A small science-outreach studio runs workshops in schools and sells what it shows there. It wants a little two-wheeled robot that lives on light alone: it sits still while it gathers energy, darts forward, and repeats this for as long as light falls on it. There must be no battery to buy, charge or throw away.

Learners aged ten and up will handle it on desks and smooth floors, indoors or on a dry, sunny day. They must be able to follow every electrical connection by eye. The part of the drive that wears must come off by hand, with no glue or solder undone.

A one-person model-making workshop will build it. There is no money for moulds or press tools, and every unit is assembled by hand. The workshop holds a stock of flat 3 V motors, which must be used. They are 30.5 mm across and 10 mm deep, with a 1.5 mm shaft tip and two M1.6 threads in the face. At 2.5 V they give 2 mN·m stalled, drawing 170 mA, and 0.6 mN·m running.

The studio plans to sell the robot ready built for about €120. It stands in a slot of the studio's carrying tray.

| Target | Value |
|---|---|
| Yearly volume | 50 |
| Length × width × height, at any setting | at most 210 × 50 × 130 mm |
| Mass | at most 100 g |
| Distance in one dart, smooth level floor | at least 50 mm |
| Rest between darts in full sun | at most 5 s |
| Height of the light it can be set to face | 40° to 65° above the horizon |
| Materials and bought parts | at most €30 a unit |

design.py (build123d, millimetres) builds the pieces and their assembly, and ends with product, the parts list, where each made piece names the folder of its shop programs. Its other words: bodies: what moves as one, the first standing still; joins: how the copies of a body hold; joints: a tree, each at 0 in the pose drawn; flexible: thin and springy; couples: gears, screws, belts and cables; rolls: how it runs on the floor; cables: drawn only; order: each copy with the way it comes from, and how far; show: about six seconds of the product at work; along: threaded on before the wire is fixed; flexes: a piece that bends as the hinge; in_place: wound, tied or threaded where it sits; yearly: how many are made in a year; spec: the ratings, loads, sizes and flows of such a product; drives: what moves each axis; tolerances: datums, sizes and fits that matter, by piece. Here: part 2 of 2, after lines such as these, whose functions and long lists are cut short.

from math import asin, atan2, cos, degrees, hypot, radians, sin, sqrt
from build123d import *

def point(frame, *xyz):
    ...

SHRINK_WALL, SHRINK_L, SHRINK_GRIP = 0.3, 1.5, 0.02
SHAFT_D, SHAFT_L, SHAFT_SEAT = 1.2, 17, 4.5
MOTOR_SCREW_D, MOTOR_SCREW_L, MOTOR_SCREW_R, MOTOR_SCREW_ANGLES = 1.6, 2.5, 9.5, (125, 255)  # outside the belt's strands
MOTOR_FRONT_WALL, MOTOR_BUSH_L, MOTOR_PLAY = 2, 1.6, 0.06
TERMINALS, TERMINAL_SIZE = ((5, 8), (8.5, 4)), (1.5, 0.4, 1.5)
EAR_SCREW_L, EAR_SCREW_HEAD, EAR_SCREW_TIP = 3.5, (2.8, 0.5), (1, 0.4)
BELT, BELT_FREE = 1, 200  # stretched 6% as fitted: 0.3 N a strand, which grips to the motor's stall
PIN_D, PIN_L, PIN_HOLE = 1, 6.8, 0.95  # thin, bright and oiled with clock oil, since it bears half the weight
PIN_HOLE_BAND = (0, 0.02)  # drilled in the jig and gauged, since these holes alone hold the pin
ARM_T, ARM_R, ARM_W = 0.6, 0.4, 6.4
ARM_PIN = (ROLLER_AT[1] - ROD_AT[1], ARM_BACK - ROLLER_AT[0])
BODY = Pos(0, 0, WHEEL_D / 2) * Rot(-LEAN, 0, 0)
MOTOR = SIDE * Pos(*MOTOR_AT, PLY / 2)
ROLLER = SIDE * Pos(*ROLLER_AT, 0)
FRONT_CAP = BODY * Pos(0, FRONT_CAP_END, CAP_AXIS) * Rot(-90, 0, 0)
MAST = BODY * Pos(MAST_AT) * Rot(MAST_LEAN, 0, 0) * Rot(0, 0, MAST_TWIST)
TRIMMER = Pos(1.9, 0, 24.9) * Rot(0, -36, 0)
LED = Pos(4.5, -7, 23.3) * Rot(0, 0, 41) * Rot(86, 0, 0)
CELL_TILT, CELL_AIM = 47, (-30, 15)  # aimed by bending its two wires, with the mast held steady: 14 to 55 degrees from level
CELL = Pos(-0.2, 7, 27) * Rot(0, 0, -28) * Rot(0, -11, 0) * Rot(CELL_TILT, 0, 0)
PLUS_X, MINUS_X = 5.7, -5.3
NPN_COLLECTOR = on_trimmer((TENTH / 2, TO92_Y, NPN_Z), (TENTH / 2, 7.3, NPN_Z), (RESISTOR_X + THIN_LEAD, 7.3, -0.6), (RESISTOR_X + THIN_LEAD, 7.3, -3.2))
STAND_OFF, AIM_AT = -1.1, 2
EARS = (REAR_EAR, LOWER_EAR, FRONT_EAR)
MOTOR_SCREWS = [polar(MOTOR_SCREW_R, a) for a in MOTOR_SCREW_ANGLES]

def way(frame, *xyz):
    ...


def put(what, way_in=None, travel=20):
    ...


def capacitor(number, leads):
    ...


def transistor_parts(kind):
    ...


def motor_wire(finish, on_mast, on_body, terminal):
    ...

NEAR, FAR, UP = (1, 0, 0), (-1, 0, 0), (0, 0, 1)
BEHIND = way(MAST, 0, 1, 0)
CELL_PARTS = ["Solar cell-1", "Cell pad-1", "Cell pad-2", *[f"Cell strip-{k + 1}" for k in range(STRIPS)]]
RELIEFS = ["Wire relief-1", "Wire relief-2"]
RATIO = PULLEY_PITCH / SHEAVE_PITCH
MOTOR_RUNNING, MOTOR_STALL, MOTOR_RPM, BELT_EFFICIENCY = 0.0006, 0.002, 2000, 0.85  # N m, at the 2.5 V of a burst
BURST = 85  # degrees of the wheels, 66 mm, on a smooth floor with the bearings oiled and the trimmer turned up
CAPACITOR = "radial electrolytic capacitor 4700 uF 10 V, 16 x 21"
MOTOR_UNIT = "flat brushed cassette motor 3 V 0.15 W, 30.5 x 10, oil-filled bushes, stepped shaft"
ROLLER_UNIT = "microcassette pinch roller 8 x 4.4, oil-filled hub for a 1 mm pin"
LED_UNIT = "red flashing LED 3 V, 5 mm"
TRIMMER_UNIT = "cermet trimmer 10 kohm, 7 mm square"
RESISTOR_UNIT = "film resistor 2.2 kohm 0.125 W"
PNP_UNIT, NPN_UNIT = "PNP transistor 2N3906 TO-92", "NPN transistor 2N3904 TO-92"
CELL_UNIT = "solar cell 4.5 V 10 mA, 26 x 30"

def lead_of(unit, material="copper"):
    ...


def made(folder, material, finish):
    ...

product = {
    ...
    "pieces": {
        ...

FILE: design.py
        "Plus cell wire": made("plus_cell_wire", "copper", "tin"),
        "Minus cell wire": made("minus_cell_wire", "copper", "tin"),
        "Roller hub": {"bought": ROLLER_UNIT, "material": "sintered bronze", "finish": "bronze"},
        "Roller tyre": {"bought": ROLLER_UNIT, "material": "rubber NBR", "finish": "black rubber"},
        "Bearing sleeve": {"bought": f"heat-shrink tubing 4.8, cut {SHRINK_L} long", "material": "TPE", "finish": "black rubber"},
        "Pulley shaft": {"bought": f"hardened and ground steel pin {SHAFT_D} x {SHAFT_L}", "material": "stainless steel 420", "finish": "stainless steel"},
        "Belt": {"bought": f"elastic square cassette belt {BELT} x {BELT}, {BELT_FREE} long unstretched", "material": "rubber", "finish": "black rubber"},
        "Motor case": {"bought": MOTOR_UNIT, "material": "steel DC01", "finish": "zinc steel", "grams": 14,
                       "threads": [{"male": False, "d": MOTOR_SCREW_D, "pitch": 0.35, "from": [*p, 0], "to": [*p, -MOTOR_FRONT_WALL]} for p in MOTOR_SCREWS]},
        "Motor rotor": {"bought": MOTOR_UNIT, "material": "steel C45", "finish": "steel", "grams": 6},
        "Motor screw": {"bought": "ISO7045 M1.6x2.5"},  # set with thread locker
        # A drop of instant glue hardens the thread in the wood and locks it
        "Ear screw": {"bought": "precision tapping screw 1.6 x 3.5, low pan head", "material": "cold-heading steel C10C", "finish": "nickel",
                      "threads": [{"male": True, "d": MOTOR_SCREW_D, "pitch": -0.5, "from": [0, 0, 0], "to": [0, 0, -EAR_SCREW_L]}]},
        "Rod clip": {"bought": "E-clip for a 1.2 groove", "material": "spring steel", "finish": "blackened steel", "flexible": True},
        "Capacitor can": {"bought": CAPACITOR, "material": "aluminium 1050-H14", "finish": "aluminium", "grams": 5.8},
        "Capacitor sleeve": {"bought": CAPACITOR, "material": "PET", "finish": "#0d0d1c plastic", "grams": 0.3},
        "Capacitor bung": {"bought": CAPACITOR, "material": "rubber", "finish": "black rubber", "grams": 0.4},
        **{f"{name} lead": lead_of(CAPACITOR, "mild steel S235") for name in ("Front plus", "Front minus", "Plus rail", "Minus rail", "Rear plus", "Rear minus")},
        **{f"{pole} solder": {"bought": "soft solder Sn99Cu1", "material": "solder", "finish": "tin", "grams": 0.025} for pole in ("Plus", "Minus", "Plus head", "Minus head")},
        "Wire relief": {"bought": "two-part epoxy", "material": "epoxy", "finish": "black plastic", "grams": 0.015},
        "Cable tie": {"bought": "nylon cable tie 2.5 x 100", "material": "PA6", "finish": "black plastic", "flexible": True},
        "Flashing LED": {"bought": LED_UNIT, "material": "epoxy", "finish": "#8a1010 plastic", "grams": 0.25},
        **{f"LED {name} lead": lead_of(LED_UNIT) for name in ("anode", "cathode")},
        "LED sleeve": {"bought": "heat-shrink tubing 6.4, cut 13 long", "material": "TPE", "finish": "black rubber"},
        "Trimmer": {"bought": TRIMMER_UNIT, "material": "PBT-GF30", "finish": "#5aa5e0 plastic", "grams": 0.4},
        "Trimmer rotor": {"bought": TRIMMER_UNIT, "material": "PA6", "finish": "light grey plastic"},
        "Trimmer pin": lead_of(TRIMMER_UNIT),
        "Resistor": {"bought": RESISTOR_UNIT, "material": "ceramic", "finish": "#c9a27c paint", "grams": 0.05},
        "Resistor lead": lead_of(RESISTOR_UNIT),
        "PNP transistor": {"bought": PNP_UNIT, "material": "epoxy", "finish": "black plastic", "grams": 0.15},
        **{f"PNP {name} lead": lead_of(PNP_UNIT) for name in ("emitter", "base", "collector")},
        "NPN transistor": {"bought": NPN_UNIT, "material": "epoxy", "finish": "black plastic", "grams": 0.15},
        **{f"NPN {name} lead": lead_of(NPN_UNIT) for name in ("emitter", "base", "collector")},
        "Solar cell": {"bought": CELL_UNIT, "material": "FR4", "finish": "#1c1b1d plastic", "grams": 2.6},
        "Cell strip": {"bought": CELL_UNIT, "material": "silicon", "finish": "#756860 paint", "grams": 0.015},
        "Cell pad": lead_of(CELL_UNIT),
    },
    "bodies": {
        "frame": ["Body plate-1"],
        "wheels": ["Wheel-1", "Wheel-2", "Extender-1", "Extender-2", "Extender-3", "Pulley extender-1", "Driven pulley-1", "Pulley shaft-1", "Axle tube-1", "Wheel hub-1"],
        "rotor": ["Motor rotor-1", "Sheave hub-1", "Motor sheave-1"],
        "roller": ["Roller hub-1", "Roller tyre-1"],
        "cell": [*CELL_PARTS, *RELIEFS, "Minus cell wire-1"],
    },
    "joins": [
        ["Bearing tube-1", "Body plate-1", "glue"],
        *[[f"Bearing sleeve-{k}", "Bearing tube-1", "press"] for k in (1, 2)],  # shrunk on with heat
        ["Extender-1", "Wheel-1", "glue"], ["Pulley extender-1", "Extender-1", "glue"], ["Driven pulley-1", "Pulley extender-1", "glue"],
        *[[name, "Driven pulley-1", "glue"] for name in ("Extender-1", "Wheel-1", "Pulley shaft-1", "Axle tube-1")], ["Axle tube-1", "Pulley shaft-1", "glue"],
        ["Wheel hub-1", "Axle tube-1", "glue"],  # degreased; epoxy goes in the seat only, so that the axle wipes it away from the bearing
        ["Extender-3", "Wheel-2", "glue"], ["Extender-2", "Extender-3", "glue"],
        *[[name, "Wheel hub-1", "glue"] for name in ("Extender-2", "Extender-3", "Wheel-2")],
        ["Motor sheave-1", "Sheave hub-1", "press"], ["Sheave hub-1", "Motor rotor-1", "glue"],
        ["Roller pin-1", "Tail arm-1", "press"],
        ["Tail rod-1", "Body plate-1", "press"], ["Rod clip-1", "Tail rod-1", "snap"],
        ["Tail arm-1", "Body plate-1", "glue"], ["Tail arm-1", "Tail rod-1", "glue"],  # takes up the play of tenon and rod
        ["Cable tie-1", "Body plate-1", "tie"], ["Cable tie-1", "Capacitor sleeve-1", "tie"],
        ["Capacitor sleeve-1", "Body plate-1", "glue"],  # scuffed and bedded in epoxy along its seat, so that it can't slew or roll under the tie
        ["LED sleeve-1", "Flashing LED-1", "press"],  # shrunk on with heat
        *[[name, "Solar cell-1", "glue"] for name in CELL_PARTS[1:]],  # potted and etched by the cell's maker
        *[[name, "Solar cell-1", "glue"] for name in RELIEFS],
        # Plus
        ["Front plus lead-1", "Plus bus-1", "solder"], ["Plus cell wire-1", "Cell pad-1", "solder"],
        *[[name, "Plus rail-1", "solder"] for name in ("Plus bus-1", "Plus rail lead-1", "Rear plus lead-1", "PNP emitter lead-1", "Plus cell wire-1", "Plus solder-1", "Plus head solder-1")],
        # Minus
        ["Front minus lead-1", "Minus bus-1", "solder"], ["Minus cell wire-1", "Cell pad-2", "solder"],
        *[[name, "Minus rail-1", "solder"] for name in ("Minus bus-1", "Minus rail lead-1", "Rear minus lead-1", "LED cathode lead-1", "Minus cell wire-1", "Minus solder-1", "Minus head solder-1")],
        ["NPN emitter lead-1", "LED cathode lead-1", "solder"],
        # Trigger: the LED pulls the PNP's base down
        ["PNP base lead-1", "LED anode lead-1", "solder"], ["Trimmer pin-1", "LED anode lead-1", "solder"],
        # Drive: the PNP turns the NPN on
        ["PNP collector lead-1", "NPN base lead-1", "solder"],
        # Latch: the switched motor lead holds the PNP on, through the resistor and the trimmer's wiper
        ["Resistor lead-1", "Trimmer pin-2", "solder"], ["NPN collector lead-1", "Resistor lead-2", "solder"],
        ["Trimmer rotor-1", "Trimmer-1", "glue"],  # turned fully up once the circuit is soldered, then sealed with lacquer
    ],
    "joints": [
        {"name": "axle", "type": "hinge", "on": "frame", "moves": "wheels", "at": BODY.position, "axis": NEAR},
        {"name": "motor", "type": "hinge", "on": "frame", "moves": "rotor", "at": MOTOR.position, "axis": NEAR},
        {"name": "tail", "type": "hinge", "on": "frame", "moves": "roller", "at": ROLLER.position, "axis": NEAR},
        # Both cell wires, of soft copper, bend together and keep their set; they don't spring back. The minus wire is counted with the cell
        {"name": "aim", "type": "hinge", "on": "frame", "moves": "cell", "at": point(MAST * CELL, 0, AIM_AT, STAND_OFF), "axis": way(MAST * CELL, 1, 0, 0),
         "range": CELL_AIM, "flexes": "Plus cell wire-1"},
    ],
    "couples": [{"follows": "motor", "drive": "axle", "between": ["Motor sheave-1", "Driven pulley-1"], "belt": "Belt-1"}],
    "drives": [{"joint": "axle", "by": ["Motor case-1", "Motor rotor-1"], "rated": MOTOR_RUNNING * RATIO * BELT_EFFICIENCY, "peak": MOTOR_STALL * RATIO * BELT_EFFICIENCY,
                "speed": 6 * MOTOR_RPM / RATIO, "brake": False}],  # running free; on the floor a burst ends long before that speed
    "rolls": {"along": [0, -1, 0], "wheels": [["axle", "Wheel-1", "Wheel-2"], ["tail", "Roller tyre-1"]], "driven_by": "axle"},
    # One rail: the cell (4.5 V, 10 mA) charges 3 x 4700 uF. At 2.5 V the flashing LED fires the latch, and the 2N3904 (200 mA)
    # drives the motor (170 mA stalled) down to 0.9 V. Red wire: plus rail to the motor. Black wire: motor to the NPN's collector.
    # The LED is the only sensor; there is no brake, encoder or stop button. Unloaded, the cell gives about 6.3 V to the 10 V capacitors;
    # it bears a short circuit, so there is no fuse.
    "cables": [
        motor_wire("red plastic", [(PLUS_X, 0.7, 27.2), (4.6, 4.8, 26.4), (-1.5, 4.6, 24.4), (-4.1, 0.6, 23), (-5.8, -1.9, 20.6), (-6.9, -2.2, 14.5), (-7.6, -4, 9)], [(-8.5, 78, 38), (-11.5, 70, 24)], TERMINALS[0]),
        motor_wire("black plastic", [NPN_COLLECTOR[-1], (2.9, 4, 20.4), (2.4, -1.6, 19.8), (-1.9, -2, 14.4), (-5.4, -3, 8.2)], [(-7, 80, 37), (-11.5, 73, 21)], TERMINALS[1]),
    ],
    "order": [
        put("Body plate-1"), put("Bearing tube-1", NEAR), put("Bearing sleeve-1", NEAR), put("Bearing sleeve-2", FAR),
        {"group": "sheave", "steps": [put("Sheave hub-1"), put("Motor sheave-1", NEAR)]},
        {"group": "motor", "steps": [put(["Motor case-1", "Motor rotor-1"]), put("Motor plate-1", NEAR), put(["Motor screw-1", "Motor screw-2"], NEAR), put("@sheave", NEAR)]},
        put("@motor", NEAR), put([f"Ear screw-{k + 1}" for k in range(len(EARS))], NEAR),
        # The pin is oiled first. While it is pressed, the far cheek lies on the anvil and a slotted feeler fills the play beside the hub, which keeps the fork open.
        {"group": "tail", "steps": [put("Tail arm-1"), put(["Roller hub-1", "Roller tyre-1"], way(BODY, 0, 0, -1)), put("Roller pin-1", NEAR)]},
        {"group": "rod", "steps": [put("Tail rod-1"), put("Rod clip-1", way(BODY, 0, 0, -1), 5)]},
        put("@tail", way(BODY, 0, 1, 0)), put("@rod", FAR),  # the web stops on the heel, the rod's clip on the far cheek
        {"group": "drive wheel", "steps": [put("Driven pulley-1"), put("Pulley shaft-1", FAR), put("Axle tube-1", FAR), put("Pulley extender-1", NEAR), put("Extender-1", NEAR), put("Wheel-1", NEAR)]},
        put("@drive wheel", NEAR, 30), put("Wheel hub-1", FAR),  # the bearing is oiled at the hub's flange, once the epoxy has set
        {"put": ["Belt-1"], "in_place": "wound"},  # an endless belt, fitted and changed by working it over the wheel's rim
        put("Extender-2", FAR), put("Extender-3", FAR), put("Wheel-2", FAR),
        {"group": "flasher", "steps": [put(["Flashing LED-1", "LED anode lead-1", "LED cathode lead-1"]), put("LED sleeve-1", way(MAST * LED, 0, 0, 1))]},
        {"group": "front capacitor", "steps": [put(capacitor(1, ("Front plus", "Front minus"))), put(["Plus bus-1", "Minus bus-1"], UP)]},
        {"group": "engine", "steps": [
            put(capacitor(2, ("Plus rail", "Minus rail"))), put(["Plus rail-1", "Minus rail-1"], BEHIND),
            put("@front capacitor", way(FRONT_CAP, 0, 0, -1), 45),
            {"put": ["Plus solder-1", "Minus solder-1"], "in_place": "poured"},  # run in with an iron
            put(capacitor(3, ("Rear plus", "Rear minus")), BEHIND),
            put("@flasher", way(MAST, 0, -1, 0)),
            put(["Trimmer-1", "Trimmer rotor-1", "Trimmer pin-1", "Trimmer pin-2", "Trimmer pin-3"], way(MAST * TRIMMER, 0, 0, 1)),
            put(["Resistor-1", "Resistor lead-1", "Resistor lead-2"], BEHIND),
            put(transistor_parts("NPN"), BEHIND), put(transistor_parts("PNP"), BEHIND),
            put("Plus cell wire-1", way(MAST, 1, 0, 0)), put("Minus cell wire-1", way(MAST, -1, 0, 0)),
            {"put": ["Plus head solder-1", "Minus head solder-1"], "in_place": "poured"},
        ]},
        put("@engine", UP, 60), {"put": ["Cable tie-1"], "in_place": "tied"},
        put(CELL_PARTS, way(MAST * CELL, 0, 1, 1)), {"put": RELIEFS, "in_place": "poured"},
    ],
    "show": [{"move": {"aim": -25}, "seconds": 0.9}, {"move": {"aim": 0}, "seconds": 0.9}, {"move": {"axle": BURST}, "seconds": 0.8},
             *({"move": {"axle": k * BURST}, "seconds": 0.8} for k in (1, 2, 2, 3))],
    "tolerances": {"Tail arm": {"features": [{"at": [side * (ARM_W - ARM_T) / 2, *ARM_PIN], "d": PIN_HOLE, "size": PIN_HOLE_BAND} for side in (1, -1)]}},
    "spec": {"grams": 85, "volts": 3},
}
